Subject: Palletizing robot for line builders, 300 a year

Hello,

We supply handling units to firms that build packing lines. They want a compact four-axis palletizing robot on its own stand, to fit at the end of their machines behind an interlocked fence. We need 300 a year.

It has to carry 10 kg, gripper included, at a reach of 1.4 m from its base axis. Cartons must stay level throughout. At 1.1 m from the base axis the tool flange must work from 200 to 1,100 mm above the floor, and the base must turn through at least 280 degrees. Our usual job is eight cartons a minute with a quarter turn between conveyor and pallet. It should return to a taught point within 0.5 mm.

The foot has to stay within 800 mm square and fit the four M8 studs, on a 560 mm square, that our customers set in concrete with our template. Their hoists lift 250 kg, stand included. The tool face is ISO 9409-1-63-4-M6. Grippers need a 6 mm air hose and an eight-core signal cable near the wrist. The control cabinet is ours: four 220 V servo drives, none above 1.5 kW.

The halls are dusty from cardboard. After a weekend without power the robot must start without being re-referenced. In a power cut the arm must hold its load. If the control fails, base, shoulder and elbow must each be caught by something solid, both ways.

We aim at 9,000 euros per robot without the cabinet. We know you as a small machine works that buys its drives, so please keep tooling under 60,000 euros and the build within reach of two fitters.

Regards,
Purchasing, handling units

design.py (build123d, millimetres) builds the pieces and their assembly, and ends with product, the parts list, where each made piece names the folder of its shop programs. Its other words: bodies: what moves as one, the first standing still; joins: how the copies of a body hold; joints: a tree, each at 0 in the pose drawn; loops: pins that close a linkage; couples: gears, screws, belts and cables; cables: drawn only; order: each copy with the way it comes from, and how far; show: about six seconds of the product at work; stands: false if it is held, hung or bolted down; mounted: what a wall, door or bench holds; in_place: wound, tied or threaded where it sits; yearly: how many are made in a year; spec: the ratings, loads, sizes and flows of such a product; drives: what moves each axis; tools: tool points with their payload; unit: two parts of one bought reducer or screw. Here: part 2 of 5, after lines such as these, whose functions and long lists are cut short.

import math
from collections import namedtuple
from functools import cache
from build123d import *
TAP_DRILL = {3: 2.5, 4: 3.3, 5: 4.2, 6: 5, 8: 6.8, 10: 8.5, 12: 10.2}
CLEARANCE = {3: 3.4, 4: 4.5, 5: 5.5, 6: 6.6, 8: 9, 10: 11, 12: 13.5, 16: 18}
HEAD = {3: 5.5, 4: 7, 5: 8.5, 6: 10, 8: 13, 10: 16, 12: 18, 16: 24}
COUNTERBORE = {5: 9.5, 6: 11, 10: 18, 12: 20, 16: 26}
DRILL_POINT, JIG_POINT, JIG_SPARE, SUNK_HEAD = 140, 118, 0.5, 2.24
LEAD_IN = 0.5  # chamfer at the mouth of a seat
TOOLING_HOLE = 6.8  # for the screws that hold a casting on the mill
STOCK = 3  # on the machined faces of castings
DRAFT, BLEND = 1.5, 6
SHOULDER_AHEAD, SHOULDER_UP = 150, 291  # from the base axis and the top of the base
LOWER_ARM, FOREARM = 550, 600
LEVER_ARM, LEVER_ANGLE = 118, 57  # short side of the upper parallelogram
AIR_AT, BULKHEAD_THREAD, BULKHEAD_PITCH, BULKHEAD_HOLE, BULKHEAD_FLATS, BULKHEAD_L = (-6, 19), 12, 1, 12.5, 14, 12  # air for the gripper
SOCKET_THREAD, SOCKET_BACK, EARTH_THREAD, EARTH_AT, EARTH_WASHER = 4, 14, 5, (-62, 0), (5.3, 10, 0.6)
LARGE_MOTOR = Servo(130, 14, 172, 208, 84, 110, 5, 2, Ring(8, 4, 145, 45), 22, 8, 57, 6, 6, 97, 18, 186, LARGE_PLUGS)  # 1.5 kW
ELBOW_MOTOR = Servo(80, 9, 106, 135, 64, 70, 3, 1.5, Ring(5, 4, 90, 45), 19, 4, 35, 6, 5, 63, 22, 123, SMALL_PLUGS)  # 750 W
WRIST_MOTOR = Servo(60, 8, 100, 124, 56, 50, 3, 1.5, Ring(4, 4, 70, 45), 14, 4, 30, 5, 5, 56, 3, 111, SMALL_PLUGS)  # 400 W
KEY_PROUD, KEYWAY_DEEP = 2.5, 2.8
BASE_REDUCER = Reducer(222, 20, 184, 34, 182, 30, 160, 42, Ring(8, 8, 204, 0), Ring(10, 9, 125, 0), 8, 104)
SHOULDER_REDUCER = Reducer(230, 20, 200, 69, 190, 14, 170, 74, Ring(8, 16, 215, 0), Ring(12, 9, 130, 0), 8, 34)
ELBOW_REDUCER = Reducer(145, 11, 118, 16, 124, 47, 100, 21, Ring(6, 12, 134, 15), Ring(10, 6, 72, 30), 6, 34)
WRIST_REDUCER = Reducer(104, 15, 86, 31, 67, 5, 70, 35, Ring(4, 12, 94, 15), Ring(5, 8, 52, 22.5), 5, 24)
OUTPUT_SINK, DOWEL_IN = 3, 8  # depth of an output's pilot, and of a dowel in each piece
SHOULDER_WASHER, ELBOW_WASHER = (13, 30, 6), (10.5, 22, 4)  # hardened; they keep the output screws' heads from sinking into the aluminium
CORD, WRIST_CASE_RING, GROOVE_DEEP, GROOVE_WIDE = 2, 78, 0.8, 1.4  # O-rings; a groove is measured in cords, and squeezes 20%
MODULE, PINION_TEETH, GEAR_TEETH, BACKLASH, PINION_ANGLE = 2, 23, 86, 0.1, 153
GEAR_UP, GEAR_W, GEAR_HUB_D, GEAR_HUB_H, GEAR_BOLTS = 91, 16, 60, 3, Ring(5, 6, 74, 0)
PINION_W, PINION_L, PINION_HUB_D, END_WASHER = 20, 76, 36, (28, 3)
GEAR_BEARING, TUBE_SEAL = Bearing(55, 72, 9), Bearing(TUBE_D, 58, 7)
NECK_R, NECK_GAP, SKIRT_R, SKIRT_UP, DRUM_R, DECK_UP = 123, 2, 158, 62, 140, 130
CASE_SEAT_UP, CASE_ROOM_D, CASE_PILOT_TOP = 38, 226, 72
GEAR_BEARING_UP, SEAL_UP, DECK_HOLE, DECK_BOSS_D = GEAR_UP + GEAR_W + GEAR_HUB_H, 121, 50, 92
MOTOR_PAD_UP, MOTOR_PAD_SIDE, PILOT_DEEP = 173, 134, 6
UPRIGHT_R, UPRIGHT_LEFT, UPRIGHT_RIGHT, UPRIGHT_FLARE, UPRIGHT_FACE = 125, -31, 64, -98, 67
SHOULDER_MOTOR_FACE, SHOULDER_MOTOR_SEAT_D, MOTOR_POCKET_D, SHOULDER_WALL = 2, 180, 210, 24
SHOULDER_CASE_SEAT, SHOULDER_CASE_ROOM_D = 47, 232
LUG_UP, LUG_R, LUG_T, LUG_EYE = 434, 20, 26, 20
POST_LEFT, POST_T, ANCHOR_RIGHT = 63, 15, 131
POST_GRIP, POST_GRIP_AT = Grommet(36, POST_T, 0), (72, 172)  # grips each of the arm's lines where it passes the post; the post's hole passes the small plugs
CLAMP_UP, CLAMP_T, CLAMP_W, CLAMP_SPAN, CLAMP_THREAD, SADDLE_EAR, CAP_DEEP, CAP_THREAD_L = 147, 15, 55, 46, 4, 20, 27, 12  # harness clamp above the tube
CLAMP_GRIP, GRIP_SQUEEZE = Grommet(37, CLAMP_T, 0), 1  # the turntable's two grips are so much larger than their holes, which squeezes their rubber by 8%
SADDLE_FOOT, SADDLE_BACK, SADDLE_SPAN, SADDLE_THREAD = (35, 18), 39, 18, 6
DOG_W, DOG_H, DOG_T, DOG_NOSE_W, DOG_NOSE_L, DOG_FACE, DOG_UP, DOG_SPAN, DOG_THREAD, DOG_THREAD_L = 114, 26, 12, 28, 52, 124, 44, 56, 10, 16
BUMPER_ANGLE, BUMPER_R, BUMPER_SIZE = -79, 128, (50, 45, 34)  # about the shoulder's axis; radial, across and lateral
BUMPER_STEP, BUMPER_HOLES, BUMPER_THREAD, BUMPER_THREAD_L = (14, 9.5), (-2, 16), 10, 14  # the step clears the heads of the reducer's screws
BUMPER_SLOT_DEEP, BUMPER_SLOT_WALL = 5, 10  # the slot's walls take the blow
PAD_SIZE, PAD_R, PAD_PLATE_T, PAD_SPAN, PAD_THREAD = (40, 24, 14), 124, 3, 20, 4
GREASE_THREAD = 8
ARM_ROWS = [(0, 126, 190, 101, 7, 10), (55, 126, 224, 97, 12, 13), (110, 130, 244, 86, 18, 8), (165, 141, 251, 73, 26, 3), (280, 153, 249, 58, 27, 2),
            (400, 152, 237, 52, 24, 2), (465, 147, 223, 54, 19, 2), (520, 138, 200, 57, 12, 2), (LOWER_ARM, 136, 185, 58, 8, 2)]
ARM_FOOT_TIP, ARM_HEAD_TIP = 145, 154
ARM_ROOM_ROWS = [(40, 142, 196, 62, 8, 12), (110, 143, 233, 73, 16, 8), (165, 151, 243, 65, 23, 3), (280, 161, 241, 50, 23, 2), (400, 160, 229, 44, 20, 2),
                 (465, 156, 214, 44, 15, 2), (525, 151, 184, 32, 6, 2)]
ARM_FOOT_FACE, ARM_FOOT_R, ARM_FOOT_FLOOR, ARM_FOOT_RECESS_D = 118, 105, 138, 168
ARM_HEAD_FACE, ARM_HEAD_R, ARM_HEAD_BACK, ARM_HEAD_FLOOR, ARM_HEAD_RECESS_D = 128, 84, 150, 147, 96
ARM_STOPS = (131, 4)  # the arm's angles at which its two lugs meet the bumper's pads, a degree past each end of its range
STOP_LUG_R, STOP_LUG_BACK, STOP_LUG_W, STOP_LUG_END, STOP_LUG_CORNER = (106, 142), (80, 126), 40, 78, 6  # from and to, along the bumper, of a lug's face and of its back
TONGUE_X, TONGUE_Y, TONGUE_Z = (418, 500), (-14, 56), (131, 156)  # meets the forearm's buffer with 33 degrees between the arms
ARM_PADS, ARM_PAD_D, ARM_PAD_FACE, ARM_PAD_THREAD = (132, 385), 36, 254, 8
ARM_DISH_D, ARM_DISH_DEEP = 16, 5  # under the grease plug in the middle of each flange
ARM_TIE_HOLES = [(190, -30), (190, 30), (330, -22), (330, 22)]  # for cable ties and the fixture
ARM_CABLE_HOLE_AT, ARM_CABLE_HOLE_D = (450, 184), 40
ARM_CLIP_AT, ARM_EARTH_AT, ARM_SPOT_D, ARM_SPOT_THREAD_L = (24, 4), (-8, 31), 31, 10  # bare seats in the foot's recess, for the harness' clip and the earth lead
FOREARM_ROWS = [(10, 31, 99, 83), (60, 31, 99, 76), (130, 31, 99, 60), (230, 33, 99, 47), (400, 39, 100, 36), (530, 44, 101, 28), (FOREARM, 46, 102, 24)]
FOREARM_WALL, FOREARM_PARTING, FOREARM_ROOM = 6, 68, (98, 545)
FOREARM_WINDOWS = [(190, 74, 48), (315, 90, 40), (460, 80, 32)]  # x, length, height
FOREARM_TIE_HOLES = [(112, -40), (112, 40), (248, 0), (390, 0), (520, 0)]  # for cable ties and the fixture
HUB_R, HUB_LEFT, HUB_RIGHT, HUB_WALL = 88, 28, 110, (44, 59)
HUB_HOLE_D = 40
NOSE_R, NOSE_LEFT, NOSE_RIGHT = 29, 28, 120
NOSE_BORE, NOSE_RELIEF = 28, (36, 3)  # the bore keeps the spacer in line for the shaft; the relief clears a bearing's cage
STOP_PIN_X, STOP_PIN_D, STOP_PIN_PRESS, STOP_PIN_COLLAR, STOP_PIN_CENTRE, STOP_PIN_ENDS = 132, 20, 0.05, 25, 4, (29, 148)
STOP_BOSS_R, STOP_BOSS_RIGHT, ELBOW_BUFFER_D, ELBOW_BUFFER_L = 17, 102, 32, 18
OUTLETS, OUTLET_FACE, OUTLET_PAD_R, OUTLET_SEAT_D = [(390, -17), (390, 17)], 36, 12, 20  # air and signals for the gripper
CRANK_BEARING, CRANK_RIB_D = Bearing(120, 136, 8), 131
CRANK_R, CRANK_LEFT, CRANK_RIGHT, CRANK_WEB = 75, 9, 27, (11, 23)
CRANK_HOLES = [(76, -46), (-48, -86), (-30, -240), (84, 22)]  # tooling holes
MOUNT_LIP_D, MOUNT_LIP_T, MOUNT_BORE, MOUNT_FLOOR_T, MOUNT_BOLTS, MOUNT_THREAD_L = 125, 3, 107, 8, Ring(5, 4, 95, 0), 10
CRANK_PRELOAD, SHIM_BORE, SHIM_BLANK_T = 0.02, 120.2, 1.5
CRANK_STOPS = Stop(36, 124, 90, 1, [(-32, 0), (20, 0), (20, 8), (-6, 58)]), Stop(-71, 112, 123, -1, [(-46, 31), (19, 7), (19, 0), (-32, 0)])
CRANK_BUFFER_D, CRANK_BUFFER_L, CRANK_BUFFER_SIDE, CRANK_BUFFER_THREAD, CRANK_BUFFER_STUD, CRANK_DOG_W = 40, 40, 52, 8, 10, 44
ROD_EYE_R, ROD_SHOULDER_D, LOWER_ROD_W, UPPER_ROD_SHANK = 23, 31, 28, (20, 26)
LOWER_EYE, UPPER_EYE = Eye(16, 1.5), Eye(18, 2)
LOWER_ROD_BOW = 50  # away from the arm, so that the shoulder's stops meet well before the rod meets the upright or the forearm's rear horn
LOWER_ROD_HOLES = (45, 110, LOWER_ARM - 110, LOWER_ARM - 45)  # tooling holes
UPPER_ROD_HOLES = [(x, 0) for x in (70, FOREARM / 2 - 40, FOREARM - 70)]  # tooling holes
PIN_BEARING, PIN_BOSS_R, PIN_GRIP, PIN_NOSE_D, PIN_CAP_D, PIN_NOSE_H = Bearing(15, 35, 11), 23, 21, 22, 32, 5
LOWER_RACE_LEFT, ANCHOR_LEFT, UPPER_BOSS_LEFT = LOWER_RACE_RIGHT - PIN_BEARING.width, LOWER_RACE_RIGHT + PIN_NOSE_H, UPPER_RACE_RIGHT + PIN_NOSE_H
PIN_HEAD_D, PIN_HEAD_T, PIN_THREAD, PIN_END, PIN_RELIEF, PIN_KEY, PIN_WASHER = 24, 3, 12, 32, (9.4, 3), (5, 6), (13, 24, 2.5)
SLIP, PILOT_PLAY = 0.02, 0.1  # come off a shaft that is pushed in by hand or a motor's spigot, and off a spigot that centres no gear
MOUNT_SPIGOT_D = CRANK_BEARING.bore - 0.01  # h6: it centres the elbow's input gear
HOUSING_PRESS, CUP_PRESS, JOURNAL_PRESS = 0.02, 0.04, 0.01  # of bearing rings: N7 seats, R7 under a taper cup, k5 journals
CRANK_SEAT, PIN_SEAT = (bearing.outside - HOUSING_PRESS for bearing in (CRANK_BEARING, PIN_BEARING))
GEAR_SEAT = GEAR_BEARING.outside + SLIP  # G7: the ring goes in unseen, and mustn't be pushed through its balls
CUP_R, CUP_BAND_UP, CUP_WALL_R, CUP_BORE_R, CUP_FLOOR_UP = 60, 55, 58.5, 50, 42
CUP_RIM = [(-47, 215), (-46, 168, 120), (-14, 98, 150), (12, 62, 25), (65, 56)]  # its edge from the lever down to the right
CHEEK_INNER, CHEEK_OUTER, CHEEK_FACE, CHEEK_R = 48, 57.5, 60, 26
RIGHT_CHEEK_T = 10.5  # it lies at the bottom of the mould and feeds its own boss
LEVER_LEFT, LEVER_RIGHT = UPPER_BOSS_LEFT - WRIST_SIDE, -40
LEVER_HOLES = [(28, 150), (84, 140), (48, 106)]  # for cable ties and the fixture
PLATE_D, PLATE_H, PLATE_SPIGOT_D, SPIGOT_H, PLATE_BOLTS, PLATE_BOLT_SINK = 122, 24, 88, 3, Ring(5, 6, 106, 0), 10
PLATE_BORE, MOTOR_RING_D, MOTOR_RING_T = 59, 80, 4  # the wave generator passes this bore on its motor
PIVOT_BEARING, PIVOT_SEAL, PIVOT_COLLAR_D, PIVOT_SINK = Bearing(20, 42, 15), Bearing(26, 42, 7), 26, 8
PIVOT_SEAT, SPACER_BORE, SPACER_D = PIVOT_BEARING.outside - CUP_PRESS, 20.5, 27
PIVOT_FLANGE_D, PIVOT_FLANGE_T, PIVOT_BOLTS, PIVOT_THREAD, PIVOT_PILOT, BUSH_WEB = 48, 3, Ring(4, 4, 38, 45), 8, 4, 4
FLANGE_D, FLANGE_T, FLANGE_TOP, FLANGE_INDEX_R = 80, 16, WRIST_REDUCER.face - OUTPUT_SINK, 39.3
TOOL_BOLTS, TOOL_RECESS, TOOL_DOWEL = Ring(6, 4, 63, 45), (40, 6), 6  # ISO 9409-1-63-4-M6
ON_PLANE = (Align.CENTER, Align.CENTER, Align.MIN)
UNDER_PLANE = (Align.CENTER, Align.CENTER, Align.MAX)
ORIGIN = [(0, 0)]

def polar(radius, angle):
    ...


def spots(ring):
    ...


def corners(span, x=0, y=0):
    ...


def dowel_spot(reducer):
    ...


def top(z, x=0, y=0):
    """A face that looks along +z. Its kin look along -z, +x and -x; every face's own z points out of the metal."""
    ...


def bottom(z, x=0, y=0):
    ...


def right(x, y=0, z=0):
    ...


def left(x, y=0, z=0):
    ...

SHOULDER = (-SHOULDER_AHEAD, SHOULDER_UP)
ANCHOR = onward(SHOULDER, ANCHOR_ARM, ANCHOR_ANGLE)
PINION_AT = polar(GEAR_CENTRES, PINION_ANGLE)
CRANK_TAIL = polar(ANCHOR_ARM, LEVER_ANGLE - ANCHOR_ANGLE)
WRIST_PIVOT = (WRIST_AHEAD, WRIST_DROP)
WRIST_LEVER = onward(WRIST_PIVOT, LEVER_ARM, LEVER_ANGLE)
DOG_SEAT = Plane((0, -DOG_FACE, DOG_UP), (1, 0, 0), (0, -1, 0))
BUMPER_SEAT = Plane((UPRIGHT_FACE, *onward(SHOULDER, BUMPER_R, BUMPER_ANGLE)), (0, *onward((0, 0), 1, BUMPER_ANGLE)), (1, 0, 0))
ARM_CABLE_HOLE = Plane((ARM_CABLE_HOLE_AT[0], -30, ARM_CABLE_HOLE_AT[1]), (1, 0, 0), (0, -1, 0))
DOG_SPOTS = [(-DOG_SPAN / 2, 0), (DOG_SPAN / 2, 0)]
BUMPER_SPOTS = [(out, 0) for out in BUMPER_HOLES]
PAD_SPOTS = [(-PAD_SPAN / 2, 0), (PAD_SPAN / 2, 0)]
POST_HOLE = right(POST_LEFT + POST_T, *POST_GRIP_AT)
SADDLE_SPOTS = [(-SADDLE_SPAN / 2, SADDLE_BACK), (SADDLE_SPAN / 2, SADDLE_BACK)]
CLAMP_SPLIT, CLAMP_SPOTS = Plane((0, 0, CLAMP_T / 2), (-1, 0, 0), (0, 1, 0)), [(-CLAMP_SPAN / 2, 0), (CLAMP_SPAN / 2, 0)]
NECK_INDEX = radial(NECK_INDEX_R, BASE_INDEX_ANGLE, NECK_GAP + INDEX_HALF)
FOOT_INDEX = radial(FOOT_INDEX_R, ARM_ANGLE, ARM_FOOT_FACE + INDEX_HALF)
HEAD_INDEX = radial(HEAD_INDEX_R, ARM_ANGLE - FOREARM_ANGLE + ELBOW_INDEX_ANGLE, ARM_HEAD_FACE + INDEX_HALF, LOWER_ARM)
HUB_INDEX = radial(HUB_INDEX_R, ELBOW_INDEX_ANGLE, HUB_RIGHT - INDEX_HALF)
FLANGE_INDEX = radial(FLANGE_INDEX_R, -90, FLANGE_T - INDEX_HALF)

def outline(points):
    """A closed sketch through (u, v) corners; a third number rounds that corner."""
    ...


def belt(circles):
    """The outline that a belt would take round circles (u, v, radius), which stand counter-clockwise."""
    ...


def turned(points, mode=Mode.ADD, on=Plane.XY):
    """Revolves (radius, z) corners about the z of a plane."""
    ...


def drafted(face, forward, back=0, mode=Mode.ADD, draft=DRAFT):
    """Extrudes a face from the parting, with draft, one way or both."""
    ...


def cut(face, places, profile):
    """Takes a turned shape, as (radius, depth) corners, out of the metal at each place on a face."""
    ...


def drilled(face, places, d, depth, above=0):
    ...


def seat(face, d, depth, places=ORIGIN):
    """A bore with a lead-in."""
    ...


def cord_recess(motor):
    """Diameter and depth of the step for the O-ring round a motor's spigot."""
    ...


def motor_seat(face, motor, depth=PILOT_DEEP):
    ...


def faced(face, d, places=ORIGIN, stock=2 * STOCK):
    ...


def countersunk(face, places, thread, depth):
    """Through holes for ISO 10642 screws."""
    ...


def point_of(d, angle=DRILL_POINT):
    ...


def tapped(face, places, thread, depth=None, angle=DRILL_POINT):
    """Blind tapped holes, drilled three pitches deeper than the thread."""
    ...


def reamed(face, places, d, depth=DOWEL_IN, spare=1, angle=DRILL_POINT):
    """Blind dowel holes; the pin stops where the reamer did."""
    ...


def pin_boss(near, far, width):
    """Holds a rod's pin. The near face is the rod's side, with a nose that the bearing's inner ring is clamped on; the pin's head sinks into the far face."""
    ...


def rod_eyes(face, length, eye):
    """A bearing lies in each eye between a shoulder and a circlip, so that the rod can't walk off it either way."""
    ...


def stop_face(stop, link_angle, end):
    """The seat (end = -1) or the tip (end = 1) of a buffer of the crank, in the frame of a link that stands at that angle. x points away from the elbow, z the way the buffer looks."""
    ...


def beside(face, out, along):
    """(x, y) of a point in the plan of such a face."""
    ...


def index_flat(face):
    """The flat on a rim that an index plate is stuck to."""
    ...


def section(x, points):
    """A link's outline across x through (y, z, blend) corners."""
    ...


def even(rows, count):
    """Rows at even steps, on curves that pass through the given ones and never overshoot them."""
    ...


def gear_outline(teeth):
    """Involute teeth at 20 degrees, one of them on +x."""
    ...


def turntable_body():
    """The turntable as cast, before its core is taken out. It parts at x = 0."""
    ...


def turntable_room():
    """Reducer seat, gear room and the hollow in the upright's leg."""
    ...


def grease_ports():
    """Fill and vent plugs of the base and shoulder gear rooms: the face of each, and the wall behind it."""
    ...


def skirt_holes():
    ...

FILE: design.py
def make_turntable():
    base, shoulder = BASE_REDUCER, SHOULDER_REDUCER
    with BuildPart() as table:
        add(turntable_body())
        add(turntable_room(), mode=Mode.SUBTRACT)
        faced(bottom(NECK_GAP), 2 * DRUM_R, stock=10)
        seat(bottom(NECK_GAP), CASE_ROOM_D, CASE_SEAT_UP - NECK_GAP)
        seat(bottom(CASE_SEAT_UP), base.pilot, CASE_PILOT_TOP - CASE_SEAT_UP)
        tapped(bottom(CASE_SEAT_UP), spots(base.case_bolts), base.case_bolts.thread)
        faced(bottom(GEAR_BEARING_UP), DECK_BOSS_D + 8)
        seat(bottom(GEAR_BEARING_UP), GEAR_SEAT, SEAL_UP - GEAR_BEARING_UP)
        seat(bottom(SEAL_UP), TUBE_SEAL.outside, TUBE_SEAL.width)
        drilled(bottom(SEAL_UP), ORIGIN, DECK_HOLE, 15)
        pad = top(MOTOR_PAD_UP, *PINION_AT)
        with Locations(pad):
            Box(MOTOR_PAD_SIDE + 2, MOTOR_PAD_SIDE + 10, 10, align=ON_PLANE, mode=Mode.SUBTRACT)
        motor_seat(pad, LARGE_MOTOR)
        tapped(pad, spots(LARGE_MOTOR.bolts), LARGE_MOTOR.bolts.thread, 14)
        faced(right(UPRIGHT_FACE, *SHOULDER), 2 * UPRIGHT_R)
        with Locations(BUMPER_SEAT):
            Box(BUMPER_SIZE[0] + 20, BUMPER_SIZE[1] + PILOT_PLAY, 2 * BUMPER_SLOT_DEEP, align=ON_PLANE, mode=Mode.SUBTRACT)
        tapped(BUMPER_SEAT, BUMPER_SPOTS, BUMPER_THREAD, BUMPER_THREAD_L)
        seat(right(UPRIGHT_FACE, *SHOULDER), SHOULDER_CASE_ROOM_D, UPRIGHT_FACE - SHOULDER_CASE_SEAT)
        seat(right(SHOULDER_CASE_SEAT, *SHOULDER), shoulder.pilot, shoulder.pilot_l + 2)
        tapped(right(SHOULDER_CASE_SEAT, *SHOULDER), spots(shoulder.case_bolts), shoulder.case_bolts.thread)
        motor = left(SHOULDER_MOTOR_FACE, *SHOULDER)
        faced(motor, SHOULDER_MOTOR_SEAT_D)
        motor_seat(motor, LARGE_MOTOR, SHOULDER_WALL + 1)
        tapped(motor, spots(LARGE_MOTOR.bolts), LARGE_MOTOR.bolts.thread, 14)
        pin_boss(left(ANCHOR_LEFT, *ANCHOR), right(ANCHOR_RIGHT, *ANCHOR), ANCHOR_RIGHT - ANCHOR_LEFT)
        index_flat(NECK_INDEX)
        drilled(right(LUG_T, -SHOULDER_AHEAD, LUG_UP), ORIGIN, LUG_EYE, LUG_T)
        drilled(POST_HOLE, ORIGIN, POST_GRIP.hole, POST_T)
        faced(top(CLAMP_UP, 0, SADDLE_BACK), SADDLE_FOOT[0] + 4)
        tapped(top(CLAMP_UP), SADDLE_SPOTS, SADDLE_THREAD)
        drilled(top(SKIRT_UP + 18), skirt_holes(), TOOLING_HOLE, 22)
        with Locations(DOG_SEAT):
            Box(DOG_W + 10, DOG_H + 3, 6, align=ON_PLANE, mode=Mode.SUBTRACT)
        tapped(DOG_SEAT, DOG_SPOTS, DOG_THREAD, DOG_THREAD_L)
        for face, wall in grease_ports():
            drilled(face, ORIGIN, TAP_DRILL[GREASE_THREAD], wall)
            drilled(face, ORIGIN, GREASE_THREAD, 12, above=1)
    return table.part


def make_harness_saddle():
    """The fixed half of the clamp that takes every line as it leaves the tube, so that the base's twist ends here and reaches no plug and no loop."""
    (wide, long), ear = SADDLE_FOOT, CLAMP_W / 2
    half = [(ear, 0), (ear, SADDLE_EAR), (wide / 2, SADDLE_EAR, 1.5), (wide / 2, SADDLE_BACK + long / 2, 6)]
    with BuildPart() as saddle:
        extrude(outline(half + [(-x, *rest) for x, *rest in reversed(half)]), CLAMP_T)
        drilled(top(CLAMP_T), ORIGIN, CLAMP_GRIP.hole, CLAMP_T)
        drilled(top(CLAMP_T), SADDLE_SPOTS, CLEARANCE[SADDLE_THREAD], CLAMP_T)
        drilled(CLAMP_SPLIT.offset(SADDLE_EAR), CLAMP_SPOTS, CLEARANCE[CLAMP_THREAD], SADDLE_EAR)
    return saddle.part


def make_harness_cap():
    """Two screws draw it shut on the saddle, round a slit rubber insert that has a hole for each line."""
    ear = CLAMP_W / 2
    with BuildPart() as cap:
        extrude(outline([(-ear, 0), (-ear, -CAP_DEEP, 2), (ear, -CAP_DEEP, 2), (ear, 0)]), CLAMP_T)
        drilled(top(CLAMP_T), ORIGIN, CLAMP_GRIP.hole, CLAMP_T)
        tapped(CLAMP_SPLIT, CLAMP_SPOTS, CLAMP_THREAD, CAP_THREAD_L, JIG_POINT)
    return cap.part


def gear_blank():
    bore, tip, hub = GEAR_BEARING.bore / 2, MODULE * (GEAR_TEETH + 2) / 2, GEAR_W + GEAR_HUB_H
    return [(bore, hub), (GEAR_HUB_D / 2, hub), (GEAR_HUB_D / 2, GEAR_W), (tip, GEAR_W), (tip, 0), (bore + LEAD_IN, 0), (bore, LEAD_IN)]


def make_centre_gear():
    with BuildPart() as gear:
        turned(gear_blank())
        extrude(gear_outline(GEAR_TEETH), GEAR_W + GEAR_HUB_H, dir=(0, 0, 1), mode=Mode.INTERSECT)
        countersunk(top(GEAR_W), spots(GEAR_BOLTS), GEAR_BOLTS.thread, GEAR_W)
    return gear.part


def make_pinion():
    """z = 0 lies on the shoulder of the motor's shaft."""
    motor = LARGE_MOTOR
    with BuildPart() as pinion:
        Cylinder(PINION_HUB_D / 2, PINION_L - PINION_W, align=ON_PLANE)
        extrude(top(PINION_L - PINION_W) * gear_outline(PINION_TEETH), PINION_W, dir=(0, 0, 1))
        seat(bottom(0), motor.shaft, PINION_L)
        Box(motor.shaft / 2 + KEYWAY_DEEP, motor.key, PINION_L, align=(Align.MIN, Align.CENTER, Align.MIN), mode=Mode.SUBTRACT)
    return pinion.part


def dog_outline():
    plate, nose = DOG_W / 2, DOG_NOSE_W / 2
    return [(-plate, 0), (plate, 0), (plate, DOG_T), (nose, DOG_T), (nose, DOG_NOSE_L), (-nose, DOG_NOSE_L), (-nose, DOG_T), (-plate, DOG_T)]


def make_stop_dog():
    """Meets the buffer on the base just past each end of the base axis' range."""
    with BuildPart() as dog:
        extrude(Plane.XZ * outline(dog_outline()), DOG_H / 2, both=True)
        countersunk(top(DOG_T), DOG_SPOTS, DOG_THREAD, DOG_T)
    return dog.part


def pad_seats():
    """The two faces of the bumper block, in its own frame."""
    return [Plane((PAD_R - BUMPER_R, side * BUMPER_SIZE[1] / 2, BUMPER_SIZE[2] - PAD_SIZE[1] / 2), (1, 0, 0), (0, side, 0)) for side in (1, -1)]


def make_bumper_block():
    """Stops the shoulder both ways; x points away from its axis."""
    with BuildPart() as block:
        Box(*BUMPER_SIZE, align=ON_PLANE)
        with Locations((-BUMPER_SIZE[0] / 2, 0)):
            Box(BUMPER_STEP[0], BUMPER_SIZE[1], BUMPER_STEP[1], align=(Align.MIN, Align.CENTER, Align.MIN), mode=Mode.SUBTRACT)
        drilled(top(BUMPER_SIZE[2]), BUMPER_SPOTS, CLEARANCE[BUMPER_THREAD], BUMPER_SIZE[2])
        for face in pad_seats():
            tapped(face, PAD_SPOTS, PAD_THREAD)
    return block.part


# ---------------------------------------------------------------- lower arm

def arm_section(x, inner, outer, half, bevel, front_lean):
    draft, drop = math.tan(math.radians(2)), min(1.3 * bevel, 0.6 * half)
    side = lambda lean: [(half, inner + draft * half, 10), (half, outer - lean * half - bevel, 5), (half - drop, outer - lean * (half - drop), 10)]
    return section(x, [(0, inner, 0), *side(math.tan(math.radians(front_lean))), (0, outer, 0), *((-y, z, blend) for y, z, blend in reversed(side(draft)))])


def barrel(row, tip, way):
    """Rows that close the arm round a joint's axis; the outer face runs down to the tip."""
    x, inner, outer, half, bevel, lean = row
    turns = [polar(1, angle) for angle in (15, 30, 45, 60, 72, 82)]
    return [(x + way * half * s, inner, outer + (tip - outer) * s, half * c, bevel * (1 - s / 2), max(lean * (1 - s), 2)) for c, s in turns][::way]


@cache
def arm_openings():
    """The two recesses for the screws and the cable hole; their ends carry the core."""
    foot, head, hole = ARM_FOOT_RECESS_D / 2, ARM_HEAD_RECESS_D / 2, ARM_CABLE_HOLE_D / 2
    with BuildPart() as openings:
        turned([(0, 0), (foot, 0, 4), (foot, 130), (0, 134)], on=top(ARM_FOOT_FLOOR + 2))
        turned([(0, 0), (head, 0, 4), (head, 100), (0, 103)], on=top(ARM_HEAD_FLOOR + 2, LOWER_ARM))
        turned([(0, 0), (hole + 1, 0), (hole - 1, 50), (0, 50)], on=ARM_CABLE_HOLE)
    return openings.part


def stop_lugs():
    """Corners of the rear and the forward lug. Each has a face that lies flat on a pad of the bumper at its stop."""
    face = BUMPER_SIZE[1] / 2 + PAD_SIZE[2]
    points = [(STOP_LUG_R[0], face), (STOP_LUG_R[1], face), (STOP_LUG_BACK[1], face + STOP_LUG_W), (STOP_LUG_BACK[0], face + STOP_LUG_W)]
    return [[tuple(Vector(u, side * v).rotate(Axis.Z, angle - BUMPER_ANGLE))[:2] for u, v in points][::side] for angle, side in zip(ARM_STOPS, (1, -1))]


@cache
def lower_arm_body():
    """The lower arm as cast, before its core is taken out. It parts at y = 0."""
    rows = barrel(ARM_ROWS[0], ARM_FOOT_TIP, -1) + ARM_ROWS + barrel(ARM_ROWS[-1], ARM_HEAD_TIP, 1)
    with BuildPart() as body:
        add(Solid.make_loft([arm_section(*row) for row in even(rows, 44)]))
        with BuildPart():
            reach = STOP_LUG_R[1] + 10
            drafted(Plane.XZ * outline([(-reach, ARM_FOOT_FACE - STOCK - 2), (reach, ARM_FOOT_FACE - STOCK - 2), (reach, ARM_FOOT_FLOOR + 3), (-reach, ARM_FOOT_FLOOR + 3)]), reach, reach)
            lugs = [outline([(*p, STOP_LUG_CORNER) for p in lug]) for lug in stop_lugs()]
            tips = [[edge.arc_center for edge in lug.edges().filter_by(GeomType.CIRCLE).sort_by_distance((0, 0, 0))[2:]] for lug in lugs]
            with BuildSketch():
                for pair in tips:
                    add(belt([(0, 0, ARM_FOOT_R)] + [(p.X, p.Y, STOP_LUG_CORNER) for p in sorted(pair, key=lambda p: math.atan2(p.Y, p.X))]))
            extrude(amount=150, mode=Mode.INTERSECT)
        for lug in lugs:
            drafted(-(top(ARM_FOOT_FACE + 2) * lug), ARM_FOOT_FACE + 2 - STOP_LUG_END, draft=1)
        with BuildPart():
            near, far = LOWER_ARM - reach, LOWER_ARM + reach
            drafted(Plane.XZ * outline([(near, ARM_HEAD_FACE - STOCK - 1), (far, ARM_HEAD_FACE - STOCK - 1), (far, ARM_HEAD_BACK), (near, ARM_HEAD_BACK)]), reach, reach)
            with Locations((LOWER_ARM, 0)):
                Cylinder(ARM_HEAD_R, 2 * ARM_HEAD_BACK, align=ON_PLANE, mode=Mode.INTERSECT)
        tongue = Plane.XZ * outline([(x, z, 3) for x, z in zip((*TONGUE_X, *TONGUE_X[::-1]), sorted(2 * TONGUE_Z))])
        drafted(tongue, *((TONGUE_Y[1], -TONGUE_Y[0]) if tongue.normal_at().Y > 0 else (-TONGUE_Y[0], TONGUE_Y[1])))
        for x in ARM_PADS:
            turned([(0, 225), (ARM_PAD_D / 2, 225), (ARM_PAD_D / 2, ARM_PAD_FACE + 2), (0, ARM_PAD_FACE + STOCK)], on=top(0, x))
    return body.part

@cache
def lower_arm_room():
    with BuildPart() as room:
        add(Solid.make_loft([arm_section(*row) for row in even(ARM_ROOM_ROWS, 20)]))
        add(arm_openings())
    return room.part


def arm_joints():
    """Each end of the lower arm: its reducer, its place along the arm, its face, the floor under the screws and their washer."""
    return [(SHOULDER_REDUCER, 0, ARM_FOOT_FACE, ARM_FOOT_FLOOR, SHOULDER_WASHER), (ELBOW_REDUCER, LOWER_ARM, ARM_HEAD_FACE, ARM_HEAD_FLOOR, ELBOW_WASHER)]


def make_lower_arm():
    with BuildPart() as arm:
        add(lower_arm_body())
        add(lower_arm_room(), mode=Mode.SUBTRACT)
        faced(bottom(ARM_FOOT_FACE), 2 * ARM_FOOT_R + 4, stock=10)
        faced(bottom(ARM_HEAD_FACE, LOWER_ARM), 2 * ARM_HEAD_R + 10, stock=10)
        for unit, x, face, floor, washer in arm_joints():
            bolts = unit.output_bolts
            seat(bottom(face, x), unit.carrier, OUTPUT_SINK)
            drilled(top(floor, x), spots(bolts), CLEARANCE[bolts.thread], floor - face)
            faced(top(floor, x), washer[1] + 1, spots(bolts))
            reamed(bottom(face + OUTPUT_SINK, x), dowel_spot(unit), unit.dowel, DOWEL_IN, JIG_SPARE, JIG_POINT)
            cut(bottom(face + OUTPUT_SINK, x), ORIGIN, [(0, 0), (ARM_DISH_D / 2, 0), (ARM_DISH_D / 2, ARM_DISH_DEEP), (0, ARM_DISH_DEEP + point_of(ARM_DISH_D, JIG_POINT))])
            drilled(top(floor + 2, x), ORIGIN, GREASE_THREAD, floor + 2 - face)
        faced(top(ARM_FOOT_FLOOR), ARM_SPOT_D, [ARM_CLIP_AT, ARM_EARTH_AT])
        tapped(top(ARM_FOOT_FLOOR), [ARM_CLIP_AT, ARM_EARTH_AT], EARTH_THREAD, ARM_SPOT_THREAD_L, JIG_POINT)
        index_flat(FOOT_INDEX)
        index_flat(HEAD_INDEX)
        drilled(top(ARM_PAD_FACE), ARM_TIE_HOLES, TOOLING_HOLE, ARM_PAD_FACE - ARM_FOOT_FACE)
        for x in ARM_PADS:  # for the user's valves and hoses
            faced(top(ARM_PAD_FACE, x), ARM_PAD_D + 4)
            drilled(top(ARM_PAD_FACE, x), ORIGIN, ARM_PAD_THREAD, 26)
    return arm.part


# ---------------------------------------------------------------- forearm and bell crank

def forearm_section(x, left_face, right_face, half, blend=10):
    lean = math.tan(math.radians(2))
    upper = [(half - lean * (FOREARM_PARTING - left_face), left_face, blend), (half, FOREARM_PARTING, 0), (half - lean * (right_face - FOREARM_PARTING), right_face, blend)]
    return section(x, upper + [(-y, z, b) for y, z, b in reversed(upper)])


@cache
def forearm_body():
    """The forearm as cast, before its core is taken out. It parts across its width."""
    low, high, middle = HUB_LEFT - STOCK, HUB_RIGHT + STOCK, FOREARM_PARTING
    mount, pilot = CRANK_BEARING.bore / 2 - STOCK, ELBOW_REDUCER.pilot / 2 - STOCK
    with BuildPart() as body:
        add(Solid.make_loft([forearm_section(*row) for row in even(FOREARM_ROWS, 20)]))
        turned([(0, low), (HUB_R - 1.2, low, 5), (HUB_R, middle), (HUB_R - 1.2, high, 5), (0, high)])
        turned([(0, NOSE_LEFT - STOCK), (NOSE_R - 1.2, NOSE_LEFT - STOCK), (NOSE_R, middle), (NOSE_R - 1.5, NOSE_RIGHT + STOCK), (0, NOSE_RIGHT + STOCK)], on=top(0, FOREARM))
        turned([(0, low), (STOP_BOSS_R - 1.2, low), (STOP_BOSS_R, middle), (STOP_BOSS_R - 1.2, STOP_BOSS_RIGHT + STOCK), (0, STOP_BOSS_RIGHT + STOCK)], on=top(0, STOP_PIN_X))
        drafted(-(top(OUTLET_FACE + FOREARM_WALL) * belt([(*place, OUTLET_PAD_R) for place in OUTLETS])), FOREARM_WALL + 2, draft=3)
        for stop in CRANK_STOPS:
            horn = outline([(*beside(stop_face(stop, stop.meets, 1), *corner), 3) for corner in stop.horn])
            drafted(top(middle) * horn, CRANK_BUFFER_SIDE + CRANK_BUFFER_D / 2 - middle, middle - CRANK_BUFFER_SIDE + CRANK_BUFFER_D / 2)
        turned([(0, low), (mount, low), (mount - 1, HUB_WALL[0] - STOCK, 3), (0, HUB_WALL[0] - STOCK)], Mode.SUBTRACT)
        turned([(0, middle + 1), (pilot - 2, middle + 1, 4), (pilot, high), (0, high)], Mode.SUBTRACT)
    return body.part


def forearm_window(x, length, height):
    return top(FOREARM_PARTING, x) * belt([(-(length - height) / 2, 0, height / 2), ((length - height) / 2, 0, height / 2)])


@cache
def forearm_windows():
    """The windows let the harness in and out, and carry the core."""
    with BuildPart() as windows:
        for window in FOREARM_WINDOWS:
            drafted(forearm_window(*window), 55, 55)
    return windows.part


@cache
def forearm_room():
    wall = FOREARM_WALL
    rows = [row for row in even(FOREARM_ROWS, 30) if FOREARM_ROOM[0] <= row[0] <= FOREARM_ROOM[1]]
    with BuildPart() as room:
        add(Solid.make_loft([forearm_section(x, a + wall, b - wall, half - wall, 6) for x, a, b, half in rows]))
        rib = top(FOREARM_PARTING) * belt([(FOREARM_ROOM[0] - 10, 0, STOP_BOSS_R - 2), (STOP_PIN_X, 0, STOP_BOSS_R - 1)])
        drafted(rib, 40, 40, Mode.SUBTRACT, draft=-DRAFT)
        add(forearm_windows())
    return room.part


def elbow_ports():
    return [(Plane((*polar(HUB_R - 0.3, angle), HUB_WALL[1] + 4), z_dir=(*polar(1, angle), 0)), 30) for angle in (-120, 180)]


def make_forearm():
    unit = ELBOW_REDUCER
    with BuildPart() as forearm:
        add(forearm_body())
        add(forearm_room(), mode=Mode.SUBTRACT)
        faced(top(HUB_RIGHT), 2 * HUB_R + 4)
        faced(bottom(HUB_LEFT), 2 * HUB_R + 4)
        seat(top(HUB_RIGHT), unit.pilot, HUB_RIGHT - HUB_WALL[1])
        seat(bottom(HUB_LEFT), CRANK_BEARING.bore, HUB_WALL[0] - HUB_LEFT)
        drilled(top(HUB_WALL[1]), ORIGIN, HUB_HOLE_D, HUB_WALL[1] - HUB_WALL[0])
        tapped(top(HUB_RIGHT), spots(unit.case_bolts), unit.case_bolts.thread, 16)
        tapped(bottom(HUB_WALL[0]), spots(MOUNT_BOLTS), MOUNT_BOLTS.thread, MOUNT_THREAD_L)
        drilled(top(NOSE_RIGHT, FOREARM), ORIGIN, NOSE_BORE, NOSE_RIGHT - NOSE_LEFT)
        for face in (top(NOSE_RIGHT, FOREARM), bottom(NOSE_LEFT, FOREARM)):
            faced(face, 2 * NOSE_R + 4)
            seat(face, PIVOT_SEAT, PIVOT_SINK + PIVOT_BEARING.width)
            drilled(face, ORIGIN, NOSE_RELIEF[0], PIVOT_SINK + PIVOT_BEARING.width + NOSE_RELIEF[1])
        for face in (top(STOP_BOSS_RIGHT, STOP_PIN_X), bottom(HUB_LEFT, STOP_PIN_X)):
            faced(face, 2 * STOP_BOSS_R + 2)
        seat(top(STOP_BOSS_RIGHT, STOP_PIN_X), STOP_PIN_D, STOP_BOSS_RIGHT - HUB_LEFT)
        faced(bottom(OUTLET_FACE), OUTLET_SEAT_D, OUTLETS)
        drilled(bottom(OUTLET_FACE), OUTLETS, BULKHEAD_THREAD, BULKHEAD_L)
        index_flat(HUB_INDEX)
        drilled(top(HUB_RIGHT), FOREARM_TIE_HOLES, TOOLING_HOLE, HUB_RIGHT - HUB_LEFT)
        for face, wall in elbow_ports():
            drilled(face, ORIGIN, TAP_DRILL[GREASE_THREAD], wall)
            drilled(face, ORIGIN, GREASE_THREAD, 10, above=1)
    return forearm.part


def stop_pin_profile():
    """z is lateral; the collar lies on the forearm's right."""
    (start, end), grip, free, collar = STOP_PIN_ENDS, (STOP_PIN_D + STOP_PIN_PRESS) / 2, (STOP_PIN_D - PILOT_PLAY) / 2, STOP_PIN_COLLAR / 2
    shoulder = end - ELBOW_BUFFER_L
    return [(0, start + point_of(STOP_PIN_CENTRE, 60)), (STOP_PIN_CENTRE / 2, start), (free - 1, start), (free, start + 1), (free, start + 4), (grip, start + 5), (grip, STOP_BOSS_RIGHT), (collar, STOP_BOSS_RIGHT), (collar, shoulder),
            (free, shoulder), (free, end - 1), (free - 1, end), (0, end)]


def make_stop_pin():
    """Is pressed through the forearm; its buffer meets the lower arm's tongue as the elbow closes."""
    with BuildPart() as pin:
        turned(stop_pin_profile())
    return pin.part


MOUNT_L = HUB_WALL[0] - CRANK_LEFT


def mount_profile(stock=0):
    """stock: what the lathe leaves on journal, spigot and pilot for the grinder."""
    journal, spigot, pilot = (CRANK_BEARING.bore + JOURNAL_PRESS) / 2 + stock, MOUNT_SPIGOT_D / 2 + stock, ELBOW_MOTOR.spigot / 2 - stock
    lip, bore, floor, races = MOUNT_LIP_D / 2, MOUNT_BORE / 2, MOUNT_L - MOUNT_FLOOR_T, CRANK_RIGHT - CRANK_LEFT
    d, deep = cord_recess(ELBOW_MOTOR)
    return [(d / 2, MOUNT_L), (spigot - 1, MOUNT_L), (spigot, MOUNT_L - 1), (spigot, races + 1), (journal, races), (journal, 0), (lip, 0), (lip, -MOUNT_LIP_T), (bore + LEAD_IN, -MOUNT_LIP_T),
            (bore, LEAD_IN - MOUNT_LIP_T), (bore, floor), (d / 2, floor), (d / 2, floor + deep), (pilot + LEAD_IN, floor + deep), (pilot, floor + deep + LEAD_IN),
            (pilot, MOUNT_L - deep), (d / 2, MOUNT_L - deep)]


def make_motor_mount():
    """A cup that holds the elbow motor inside and the crank's bearings outside; it bottoms in the hub, and an O-ring seals each side of its floor.
    Spigot, journal and the motor's pilot are ground in one holding, which keeps the input gear within 0.03 of the reducer's axis."""
    with BuildPart() as mount:
        turned(mount_profile())
        drilled(top(MOUNT_L), spots(MOUNT_BOLTS), CLEARANCE[MOUNT_BOLTS.thread], MOUNT_FLOOR_T)
        drilled(top(MOUNT_L), spots(ELBOW_MOTOR.bolts), ELBOW_MOTOR.bolts.thread, MOUNT_FLOOR_T)
    return mount.part


SHIM_T = HUB_LEFT - CRANK_RIGHT + CRANK_PRELOAD


def make_crank_shim():
    """Sets the preload of the crank's bearings. With both pressed home in crank and mount, and seated by a 200 N weight, the mount's end is measured from the inner ring,
    and the hub's floor from its face. The shim is ground for that forearm to the difference and 0.02 more; the rest of the screws' force goes into the floor."""
    return make_ring(SHIM_BORE, MOUNT_LIP_D, SHIM_T)


CRANK_PARTING = sum(CRANK_WEB) / 2
CRANK_BOSSES = [((LEVER_ARM, 0), UPPER_BOSS_LEFT, UPPER_BOSS_LEFT + PIN_GRIP), (CRANK_TAIL, CRANK_LEFT, LOWER_RACE_LEFT - PIN_NOSE_H)]  # place, left and right face
CRANK_BUFFER_SEATS, CRANK_DOG_RIGHT = [stop_face(stop, LEVER_ANGLE, -1) for stop in CRANK_STOPS], CRANK_BUFFER_SIDE + CRANK_DOG_W / 2


@cache
def crank_body():
    """The three-cornered bell crank as cast; x points to the upper rod's pin."""
    middle, half = CRANK_PARTING, (CRANK_WEB[1] - CRANK_WEB[0]) / 2
    with BuildPart() as body:
        drafted(top(middle) * belt([(0, 0, CRANK_R - 2), (*CRANK_TAIL, PIN_BOSS_R - 2), (LEVER_ARM, 0, PIN_BOSS_R - 2)]), half, half, draft=3)
        window = top(middle) * belt([(-22, -214, 11), (42, -92, 16), (-22, -106, 22)])
        drafted(window, half, half, Mode.SUBTRACT, draft=-3)
        bosses = [(place, PIN_BOSS_R, low - a, high + b) for (place, low, high), (a, b) in zip(CRANK_BOSSES, ((PIN_NOSE_H, 0), (0, PIN_NOSE_H)))]
        for place, radius, low, high in [((0, 0), CRANK_R, CRANK_LEFT, CRANK_RIGHT)] + bosses:
            turned([(0, low - STOCK), (radius - 0.6, low - STOCK), (radius, middle), (radius - 0.8, high + STOCK), (0, high + STOCK)], on=top(0, *place))
        dog = [(*beside(face, way * stop.sense * CRANK_DOG_W / 2, STOCK), 3) for face, stop in zip(CRANK_BUFFER_SEATS, CRANK_STOPS) for way in (1, -1)]
        drafted(top(middle) * outline(dog), CRANK_DOG_RIGHT - middle, half + 1, draft=1)
        hole = CRANK_RIB_D / 2 - STOCK
        turned([(0, 0), (hole + 0.6, 0), (hole, middle), (hole + 0.6, 2 * middle), (0, 2 * middle)], Mode.SUBTRACT)
    return body.part


def make_bell_crank():
    (front, front_left, front_right), (tail, tail_left, tail_right) = CRANK_BOSSES
    with BuildPart() as crank:
        add(crank_body())
        drilled(top(CRANK_RIGHT), ORIGIN, CRANK_RIB_D, CRANK_RIGHT - CRANK_LEFT)
        drilled(top(CRANK_WEB[1]), CRANK_HOLES, TOOLING_HOLE, CRANK_WEB[1] - CRANK_WEB[0])
        for face in (top(CRANK_RIGHT), bottom(CRANK_LEFT)):
            faced(face, 2 * CRANK_R + 4)
            seat(face, CRANK_SEAT, CRANK_BEARING.width)
        for face in CRANK_BUFFER_SEATS:
            with Locations(face):
                Box(CRANK_DOG_W + 10, CRANK_DOG_W + 2, 2 * STOCK, align=ON_PLANE, mode=Mode.SUBTRACT)
            tapped(face, ORIGIN, CRANK_BUFFER_THREAD, CRANK_BUFFER_STUD + 2, JIG_POINT)
        pin_boss(bottom(front_left, *front), top(front_right, *front), front_right - front_left)
        pin_boss(top(tail_right, *tail), bottom(tail_left, *tail), tail_right - tail_left)
    return crank.part


# ---------------------------------------------------------------- rods

LOWER_ROD_R = LOWER_ARM ** 2 / (8 * LOWER_ROD_BOW) + LOWER_ROD_BOW / 2


def lower_rod_holes():
    return [(x, LOWER_ROD_R - LOWER_ROD_BOW - math.sqrt(LOWER_ROD_R ** 2 - (x - LOWER_ARM / 2) ** 2)) for x in LOWER_ROD_HOLES]


def make_lower_rod():
    with BuildPart() as rod:
        with BuildSketch() as plan:
            SlotArc(Edge.make_three_point_arc((0, 0), (LOWER_ARM / 2, -LOWER_ROD_BOW), (LOWER_ARM, 0)), LOWER_ROD_W)
            with Locations((0, 0), (LOWER_ARM, 0)):
                Circle(ROD_EYE_R)
            fillet([v for v in plan.vertices() if 0 < v.X < LOWER_ARM and abs(v.X - LOWER_ARM / 2) < LOWER_ARM / 2 - ROD_EYE_R / 2], 40)
        extrude(amount=LOWER_EYE.width)
        rod_eyes(bottom(0), LOWER_ARM, LOWER_EYE)
        drilled(top(LOWER_EYE.width), lower_rod_holes(), TOOLING_HOLE, LOWER_EYE.width)
    return rod.part


@cache
def upper_rod_body():
    """The upper rod as cast: an oval shank between two flat eyes. It parts at z = 0."""
    high, wide = UPPER_ROD_SHANK
    neck = [(8, high, UPPER_EYE.width - 3), (34, high, UPPER_EYE.width - 2), (62, high, wide)]
    with BuildPart() as body:
        for x, across, thick in neck + [(FOREARM - x, a, b) for x, a, b in reversed(neck)]:
            with BuildSketch(right(x)):
                Ellipse(max(across, thick) / 2, min(across, thick) / 2, rotation=90 * (thick > across))
        loft(ruled=True)
        for x in (0, FOREARM):
            half = UPPER_EYE.width / 2 + 2
            turned([(0, -half), (ROD_EYE_R - 0.4, -half), (ROD_EYE_R, 0), (ROD_EYE_R - 0.4, half), (0, half)], on=top(0, x))
    return body.part


def make_upper_rod():
    eyes, half = [(0, 0), (FOREARM, 0)], UPPER_EYE.width / 2
    with BuildPart() as rod:
        add(upper_rod_body())
        for face in (top(half), bottom(-half)):
            faced(face, 2 * ROD_EYE_R + 4, eyes)
        rod_eyes(bottom(-half), FOREARM, UPPER_EYE)
        drilled(top(UPPER_ROD_SHANK[1]), UPPER_ROD_HOLES, TOOLING_HOLE, 2 * UPPER_ROD_SHANK[1])
    return rod.part


PIN_SEAT_L, PIN_STEP = PIN_NOSE_H + PIN_GRIP, PIN_BEARING.width - 1


def pin_profile():
    """z = 0 lies on the boss's nose."""
    thread, shank, head, relief = (d / 2 for d in (PIN_THREAD, PIN_BEARING.bore - SLIP / 2, PIN_HEAD_D, PIN_RELIEF[0]))
    return [(0, PIN_END), (thread - 1.2, PIN_END), (thread, PIN_END - 1.2), (thread, PIN_STEP + PIN_RELIEF[1]), (relief, PIN_STEP + PIN_RELIEF[1]), (relief, PIN_STEP),
            (shank - LEAD_IN, PIN_STEP), (shank, PIN_STEP - LEAD_IN), (shank, -PIN_SEAT_L), (head, -PIN_SEAT_L), (head, -PIN_SEAT_L - PIN_HEAD_T), (0, -PIN_SEAT_L - PIN_HEAD_T)]


def make_rod_pin():
    """A fitted bolt. Its nut, at 40 Nm, clamps the bearing's inner ring on the boss's nose, so that none of that force passes the balls or the rod; a key in the threaded end holds it meanwhile."""
    flats, deep = PIN_KEY
    with BuildPart() as pin:
        turned(pin_profile())
        cut(top(PIN_END), ORIGIN, [(0, 0), (flats / 2, 0), (flats / 2, deep + 1), (0, deep + 1 + point_of(flats))])
        with BuildSketch(top(PIN_END)):
            RegularPolygon(flats / 2, 6, major_radius=False)
        extrude(amount=-deep, mode=Mode.SUBTRACT)
    return pin.part


# ---------------------------------------------------------------- wrist

@cache
def wrist_body():
    """The open cup with its two cheeks and the lever, as cast. It parts at x = 0."""
    low, hole, nose = PLATE_H - STOCK, PLATE_SPIGOT_D / 2 - 2, LEVER_LEFT - PIN_NOSE_H - STOCK
    heel = (54, 10, 10)
    with BuildPart() as body:
        turned([(0, low - 2), (CUP_R, low), (CUP_R, CUP_BAND_UP - 1), (CUP_WALL_R, CUP_BAND_UP + 1), (CUP_WALL_R, 205), (0, 205)])
        extrude(Plane.XZ * outline(CUP_RIM + [(65, 215)]), 80, both=True, mode=Mode.SUBTRACT)
        extrude(right(0) * outline([(-70, 110), (-34, 160, 90), (34, 204), (34, 220), (-70, 220)]), 70, both=True, mode=Mode.SUBTRACT)
        extrude(top(CUP_BAND_UP + 6) * outline(corners((2 * CHEEK_INNER, 70), 0, 45)), 170, mode=Mode.SUBTRACT)
        drafted(right(CHEEK_INNER) * belt([(*WRIST_PIVOT, CHEEK_R - 2), (14, 46, 12), heel]), RIGHT_CHEEK_T)
        drafted(-(right(-CHEEK_INNER) * belt([(*WRIST_PIVOT, CHEEK_R + 2), (*WRIST_LEVER, PIN_BOSS_R - 3), (10, 160, 12), (10, 46, 12), heel])), CHEEK_OUTER - CHEEK_INNER)
        for face in (right(CHEEK_INNER, *WRIST_PIVOT), left(-CHEEK_INNER, *WRIST_PIVOT)):
            length = CHEEK_FACE + STOCK - CHEEK_INNER
            turned([(0, 0), (CHEEK_R, 0), (CHEEK_R - 0.5, length), (0, length)], on=face)
        turned([(0, nose), (PIN_BOSS_R - 0.8, nose), (PIN_BOSS_R, -CHEEK_INNER), (PIN_BOSS_R - 0.4, LEVER_RIGHT + STOCK), (0, LEVER_RIGHT + STOCK)],
               on=right(0, *WRIST_LEVER))
        turned([(0, 0), (hole, 0), (hole, CUP_FLOOR_UP), (CUP_BORE_R, CUP_FLOOR_UP, 4), (CUP_BORE_R, 210), (0, 210)], Mode.SUBTRACT)
    return body.part


def make_wrist():
    with BuildPart() as wrist:
        add(wrist_body())
        faced(bottom(PLATE_H), PLATE_D + 2, stock=PLATE_H + 5)
        seat(bottom(PLATE_H), PLATE_SPIGOT_D, SPIGOT_H + 1)
        tapped(bottom(PLATE_H), spots(PLATE_BOLTS), PLATE_BOLTS.thread, 14)
        for face in (right(CHEEK_FACE, *WRIST_PIVOT), left(-CHEEK_FACE, *WRIST_PIVOT)):
            faced(face, 2 * CHEEK_R + 4)
            seat(face, PIVOT_COLLAR_D, CHEEK_FACE - CHEEK_INNER)
        drilled(left(-CHEEK_FACE, *WRIST_PIVOT), spots(PIVOT_BOLTS), PIVOT_BOLTS.thread, CHEEK_FACE - CHEEK_INNER)
        pin_boss(left(LEVER_LEFT, *WRIST_LEVER), right(LEVER_RIGHT, *WRIST_LEVER), LEVER_RIGHT - LEVER_LEFT)
        drilled(right(-CHEEK_INNER), LEVER_HOLES, TOOLING_HOLE, CHEEK_OUTER - CHEEK_INNER)
    return wrist.part


PIVOT_SPAN = NOSE_RIGHT - NOSE_LEFT - 2 * PIVOT_SINK  # over both cones
PIVOT_COLLAR_L = CHEEK_FACE - PIVOT_SPAN / 2
PIVOT_SHAFT_L = PIVOT_COLLAR_L + PIVOT_SPAN + PIVOT_PILOT


def pivot_shaft_profile():
    """z = 0 lies on the left cheek; the collar fits that cheek, carries a seal's lip and bears on the first cone."""
    journal, collar, flange = (d / 2 for d in (PIVOT_BEARING.bore - SLIP, PIVOT_COLLAR_D - SLIP, PIVOT_FLANGE_D))
    return [(0, PIVOT_SHAFT_L), (journal - 1, PIVOT_SHAFT_L), (journal, PIVOT_SHAFT_L - 1), (journal, PIVOT_COLLAR_L), (collar - LEAD_IN, PIVOT_COLLAR_L),
            (collar, PIVOT_COLLAR_L - LEAD_IN), (collar, 0), (flange, 0), (flange, -PIVOT_FLANGE_T), (0, -PIVOT_FLANGE_T)]


def make_pivot_shaft():
    with BuildPart() as shaft:
        turned(pivot_shaft_profile())
        tapped(top(PIVOT_SHAFT_L), ORIGIN, PIVOT_THREAD)
        drilled(top(0), spots(PIVOT_BOLTS), CLEARANCE[PIVOT_BOLTS.thread], PIVOT_FLANGE_T)
    return shaft.part


SPACER_L, SPACER_STOCK = PIVOT_SPAN - 2 * PIVOT_BEARING.width, 0.45


def pivot_spacer_profile():
    inner, outer = SPACER_BORE / 2, SPACER_D / 2
    return [(inner + LEAD_IN, 0), (outer, 0), (outer, SPACER_L), (inner, SPACER_L), (inner, LEAD_IN)]


def make_pivot_spacer():
    """Stands between the two cones and takes the screw's force. It is turned long, and ground for its own forearm to 0.02 under the distance measured between the cones, which sets their preload."""
    with BuildPart() as spacer:
        turned(pivot_spacer_profile())
    return spacer.part


BUSH_FLOOR = PIVOT_PILOT + 0.5 + BUSH_WEB


def pivot_bush_profile():
    outer, pilot, hole, head = (d / 2 for d in (PIVOT_COLLAR_D - SLIP, PIVOT_BEARING.bore + SLIP, CLEARANCE[PIVOT_THREAD], 16))
    return [(pilot + LEAD_IN, 0), (outer - LEAD_IN, 0), (outer, LEAD_IN), (outer, PIVOT_COLLAR_L), (head, PIVOT_COLLAR_L), (head, BUSH_FLOOR), (hole, BUSH_FLOOR),
            (hole, BUSH_FLOOR - BUSH_WEB), (pilot, BUSH_FLOOR - BUSH_WEB), (pilot, LEAD_IN)]


def make_pivot_bush():
    """Slides in the right cheek; its screw clamps cones and spacer without bending the cheeks."""
    with BuildPart() as bush:
        turned(pivot_bush_profile())
    return bush.part


WRIST_MOTOR_UP = PLATE_H + SPIGOT_H
MOTOR_RING_SEAT = WRIST_MOTOR_UP - MOTOR_RING_T


def motor_ring_profile():
    """z = 0 is the face that lies on the plate."""
    (d, deep), rim, spigot, pilot = cord_recess(WRIST_MOTOR), MOTOR_RING_D / 2, (PLATE_BORE - SLIP) / 2, WRIST_MOTOR.spigot / 2
    step = MOTOR_RING_T - deep
    return [(spigot - LEAD_IN, -PILOT_DEEP), (spigot, LEAD_IN - PILOT_DEEP), (spigot, 0), (rim, 0), (rim, MOTOR_RING_T), (d / 2, MOTOR_RING_T), (d / 2, step),
            (pilot + LEAD_IN, step), (pilot, step - LEAD_IN), (pilot, -PILOT_DEEP)]


def make_motor_ring():
    """Centres the wrist's motor in the plate's wider bore, and comes out with it, so that motor and wave generator are drawn upward as one."""
    with BuildPart() as ring:
        turned(motor_ring_profile())
        drilled(top(MOTOR_RING_T), spots(WRIST_MOTOR.bolts), CLEARANCE[WRIST_MOTOR.bolts.thread], MOTOR_RING_T)
    return ring.part


def motor_plate_profile():
    rim, spigot, bore, unit, ring = (d / 2 for d in (PLATE_D, PLATE_SPIGOT_D - SLIP, PLATE_BORE, WRIST_REDUCER.pilot, MOTOR_RING_D + 2))
    recess, groove, step = WRIST_REDUCER.pilot_l + 1, bore + GROOVE_WIDE * WRIST_MOTOR.cord, MOTOR_RING_SEAT - GROOVE_DEEP * WRIST_MOTOR.cord
    return [(ring, WRIST_MOTOR_UP), (spigot - LEAD_IN, WRIST_MOTOR_UP), (spigot, WRIST_MOTOR_UP - LEAD_IN), (spigot, PLATE_H), (rim - 1, PLATE_H), (rim, PLATE_H - 1),
            (rim, 1.5), (rim - 1.5, 0), (unit + LEAD_IN, 0), (unit, LEAD_IN), (unit, recess), (bore, recess), (bore, step - LEAD_IN), (bore + LEAD_IN, step), (groove, step),
            (groove, MOTOR_RING_SEAT), (ring, MOTOR_RING_SEAT)]


def make_motor_plate():
    with BuildPart() as plate:
        turned(motor_plate_profile())
        drilled(bottom(0), spots(PLATE_BOLTS), CLEARANCE[PLATE_BOLTS.thread], PLATE_H)
        drilled(bottom(0), spots(PLATE_BOLTS), COUNTERBORE[PLATE_BOLTS.thread], PLATE_BOLT_SINK)
        tapped(bottom(0), spots(WRIST_REDUCER.case_bolts), WRIST_REDUCER.case_bolts.thread, 12)
        tapped(top(MOTOR_RING_SEAT), spots(WRIST_MOTOR.bolts), WRIST_MOTOR.bolts.thread)
    return plate.part


def tool_flange_profile():
    """z = 0 is the tool face."""
    rim, pilot, recess = FLANGE_D / 2, WRIST_REDUCER.carrier / 2, TOOL_RECESS[0] / 2
    return [(0, FLANGE_T - OUTPUT_SINK), (pilot, FLANGE_T - OUTPUT_SINK), (pilot, FLANGE_T - LEAD_IN), (pilot + LEAD_IN, FLANGE_T), (rim - LEAD_IN, FLANGE_T), (rim, FLANGE_T - LEAD_IN),
            (rim, 1), (rim - 1, 0), (recess + LEAD_IN, 0), (recess, LEAD_IN), (recess, TOOL_RECESS[1]), (0, TOOL_RECESS[1])]


def make_tool_flange():
    unit, web = WRIST_REDUCER, FLANGE_T - OUTPUT_SINK
    with BuildPart() as flange:
        turned(tool_flange_profile())
        drilled(bottom(0), spots(unit.output_bolts), CLEARANCE[unit.output_bolts.thread], web)
        drilled(bottom(0), spots(unit.output_bolts), COUNTERBORE[unit.output_bolts.thread], 6)
        tapped(bottom(0), spots(TOOL_BOLTS), TOOL_BOLTS.thread, 8)
        reamed(bottom(0), [(TOOL_BOLTS.circle / 2, 0)], TOOL_DOWEL)
        reamed(top(web), dowel_spot(unit), unit.dowel)
        index_flat(FLANGE_INDEX)
    return flange.part


# ---------------------------------------------------------------- bought servo motors: z = 0 is the flange's face, the plugs look to +y

def motor_bore(motor):
    return motor.frame / 2 - 6


def motor_journal(motor):
    return motor.shaft / 2 + 3


def motor_bearing_places(motor):
    return -motor.flange, -motor.body

def motor_sockets(motor):
    """Faces of the power and the encoder socket."""
    return [Plane((0, motor.frame / 2 + boss, -at), (0, 0, 1), (0, 1, 0)) for at, boss in ((motor.power_at, motor.power_boss), (motor.encoder_at, 0))]


def make_motor_housing(motor):
    half, notch, bolts = motor.frame / 2, HEAD[motor.bolts.thread] / 2 + 2, spots(motor.bolts)
    race, bore, cap = motor_journal(motor) + motor.flange * 0.8, motor_bore(motor), motor.cap / 2
    with BuildPart() as housing:
        with BuildSketch():
            Rectangle(motor.frame, motor.frame)
            Circle(motor.bolts.circle / 2 + notch + 0.5, mode=Mode.INTERSECT)
        extrude(amount=-motor.flange)
        with BuildSketch(top(-motor.flange)) as frame:
            Rectangle(motor.frame, motor.frame)
            with Locations([(x + math.copysign(20 - notch, x), y + math.copysign(20 - notch, y)) for x, y in bolts]):
                RectangleRounded(40, 40, notch, mode=Mode.SUBTRACT)
            fillet([v for v in frame.vertices() if abs(max(abs(v.X), abs(v.Y)) - half) < 0.01], motor.flange / 5)
        extrude(amount=motor.flange - motor.body)
        for seam in (motor.flange + 1, round(0.72 * motor.body), motor.body - motor.flange):
            with BuildSketch(top(-seam)):
                Rectangle(motor.frame + 2, motor.frame + 2)
                Rectangle(motor.frame - 1.2, motor.frame - 1.2, mode=Mode.SUBTRACT)
            extrude(amount=-0.8, mode=Mode.SUBTRACT)
        if motor is WRIST_MOTOR:
            with BuildSketch(top(-motor.body)):
                Rectangle(motor.cap, motor.cap)
                with Locations(bolts):
                    Circle(notch, mode=Mode.SUBTRACT)
            extrude(amount=motor.body - motor.length)
        else:
            turned([(0, -motor.body), (cap, -motor.body), (cap - 1, -motor.length, motor.flange / 2), (0, -motor.length)])
        if motor is LARGE_MOTOR:  # cooling ribs on the encoder's cap
            with Locations(top(-motor.length)), GridLocations(1, 7, 1, 10):
                Box(motor.cap + 2, 3, 4, align=ON_PLANE, mode=Mode.SUBTRACT)
        Cylinder((motor.spigot - SLIP) / 2, motor.spigot_h, align=ON_PLANE)
        for socket, plug in zip(motor_sockets(motor), motor.plugs):
            with Locations(socket):
                Box(plug.d + 2, plug.d + 2, socket.origin.Y - cap + 6, align=UNDER_PLANE)
                Cylinder(plug.thread / 2, 9, align=ON_PLANE)
        lip, inside = motor_journal(motor) + 0.2, 3 - motor.length + motor.flange / 3
        turned([(0, motor.spigot_h), (lip, motor.spigot_h), (lip, 0), (race, 0), (race, -motor.flange), (bore, -motor.flange), (bore, motor.flange - motor.body), (race, motor.flange - motor.body),
                (race, -motor.body), (cap - 7, -motor.body), (cap - 7, inside), (0, inside)], Mode.SUBTRACT)
        drilled(top(0), bolts, CLEARANCE[motor.bolts.thread], motor.flange)
    return housing.part


def make_motor_stator(motor):
    outer, start, end, winding = motor_bore(motor), -motor.flange - 2, -round(0.68 * motor.body), motor.flange
    inner = round(0.6 * outer) + 0.5
    with BuildPart() as stator:
        turned([(inner + 2, start, 2), (outer - 3, start, 2), (outer - 3, start - winding), (outer, start - winding), (outer, end + winding), (outer - 3, end + winding), (outer - 3, end, 2),
                (inner + 2, end, 2), (inner + 2, end + winding), (inner, end + winding), (inner, start - winding), (inner + 2, start - winding)])
    return stator.part


def make_motor_brake(motor):
    return make_ring(2 * motor_journal(motor) + 6.4, 2 * motor_bore(motor) - 6, round(0.26 * motor.body) - motor.flange)


def make_motor_encoder(motor):
    return make_ring(8.4, motor.cap - 14, round(0.5 * (motor.length - motor.body)))


def make_motor_bearing(motor):
    return make_ring(2 * motor_journal(motor) + 0.04, 2 * (motor_journal(motor) + motor.flange * 0.8), motor.flange)
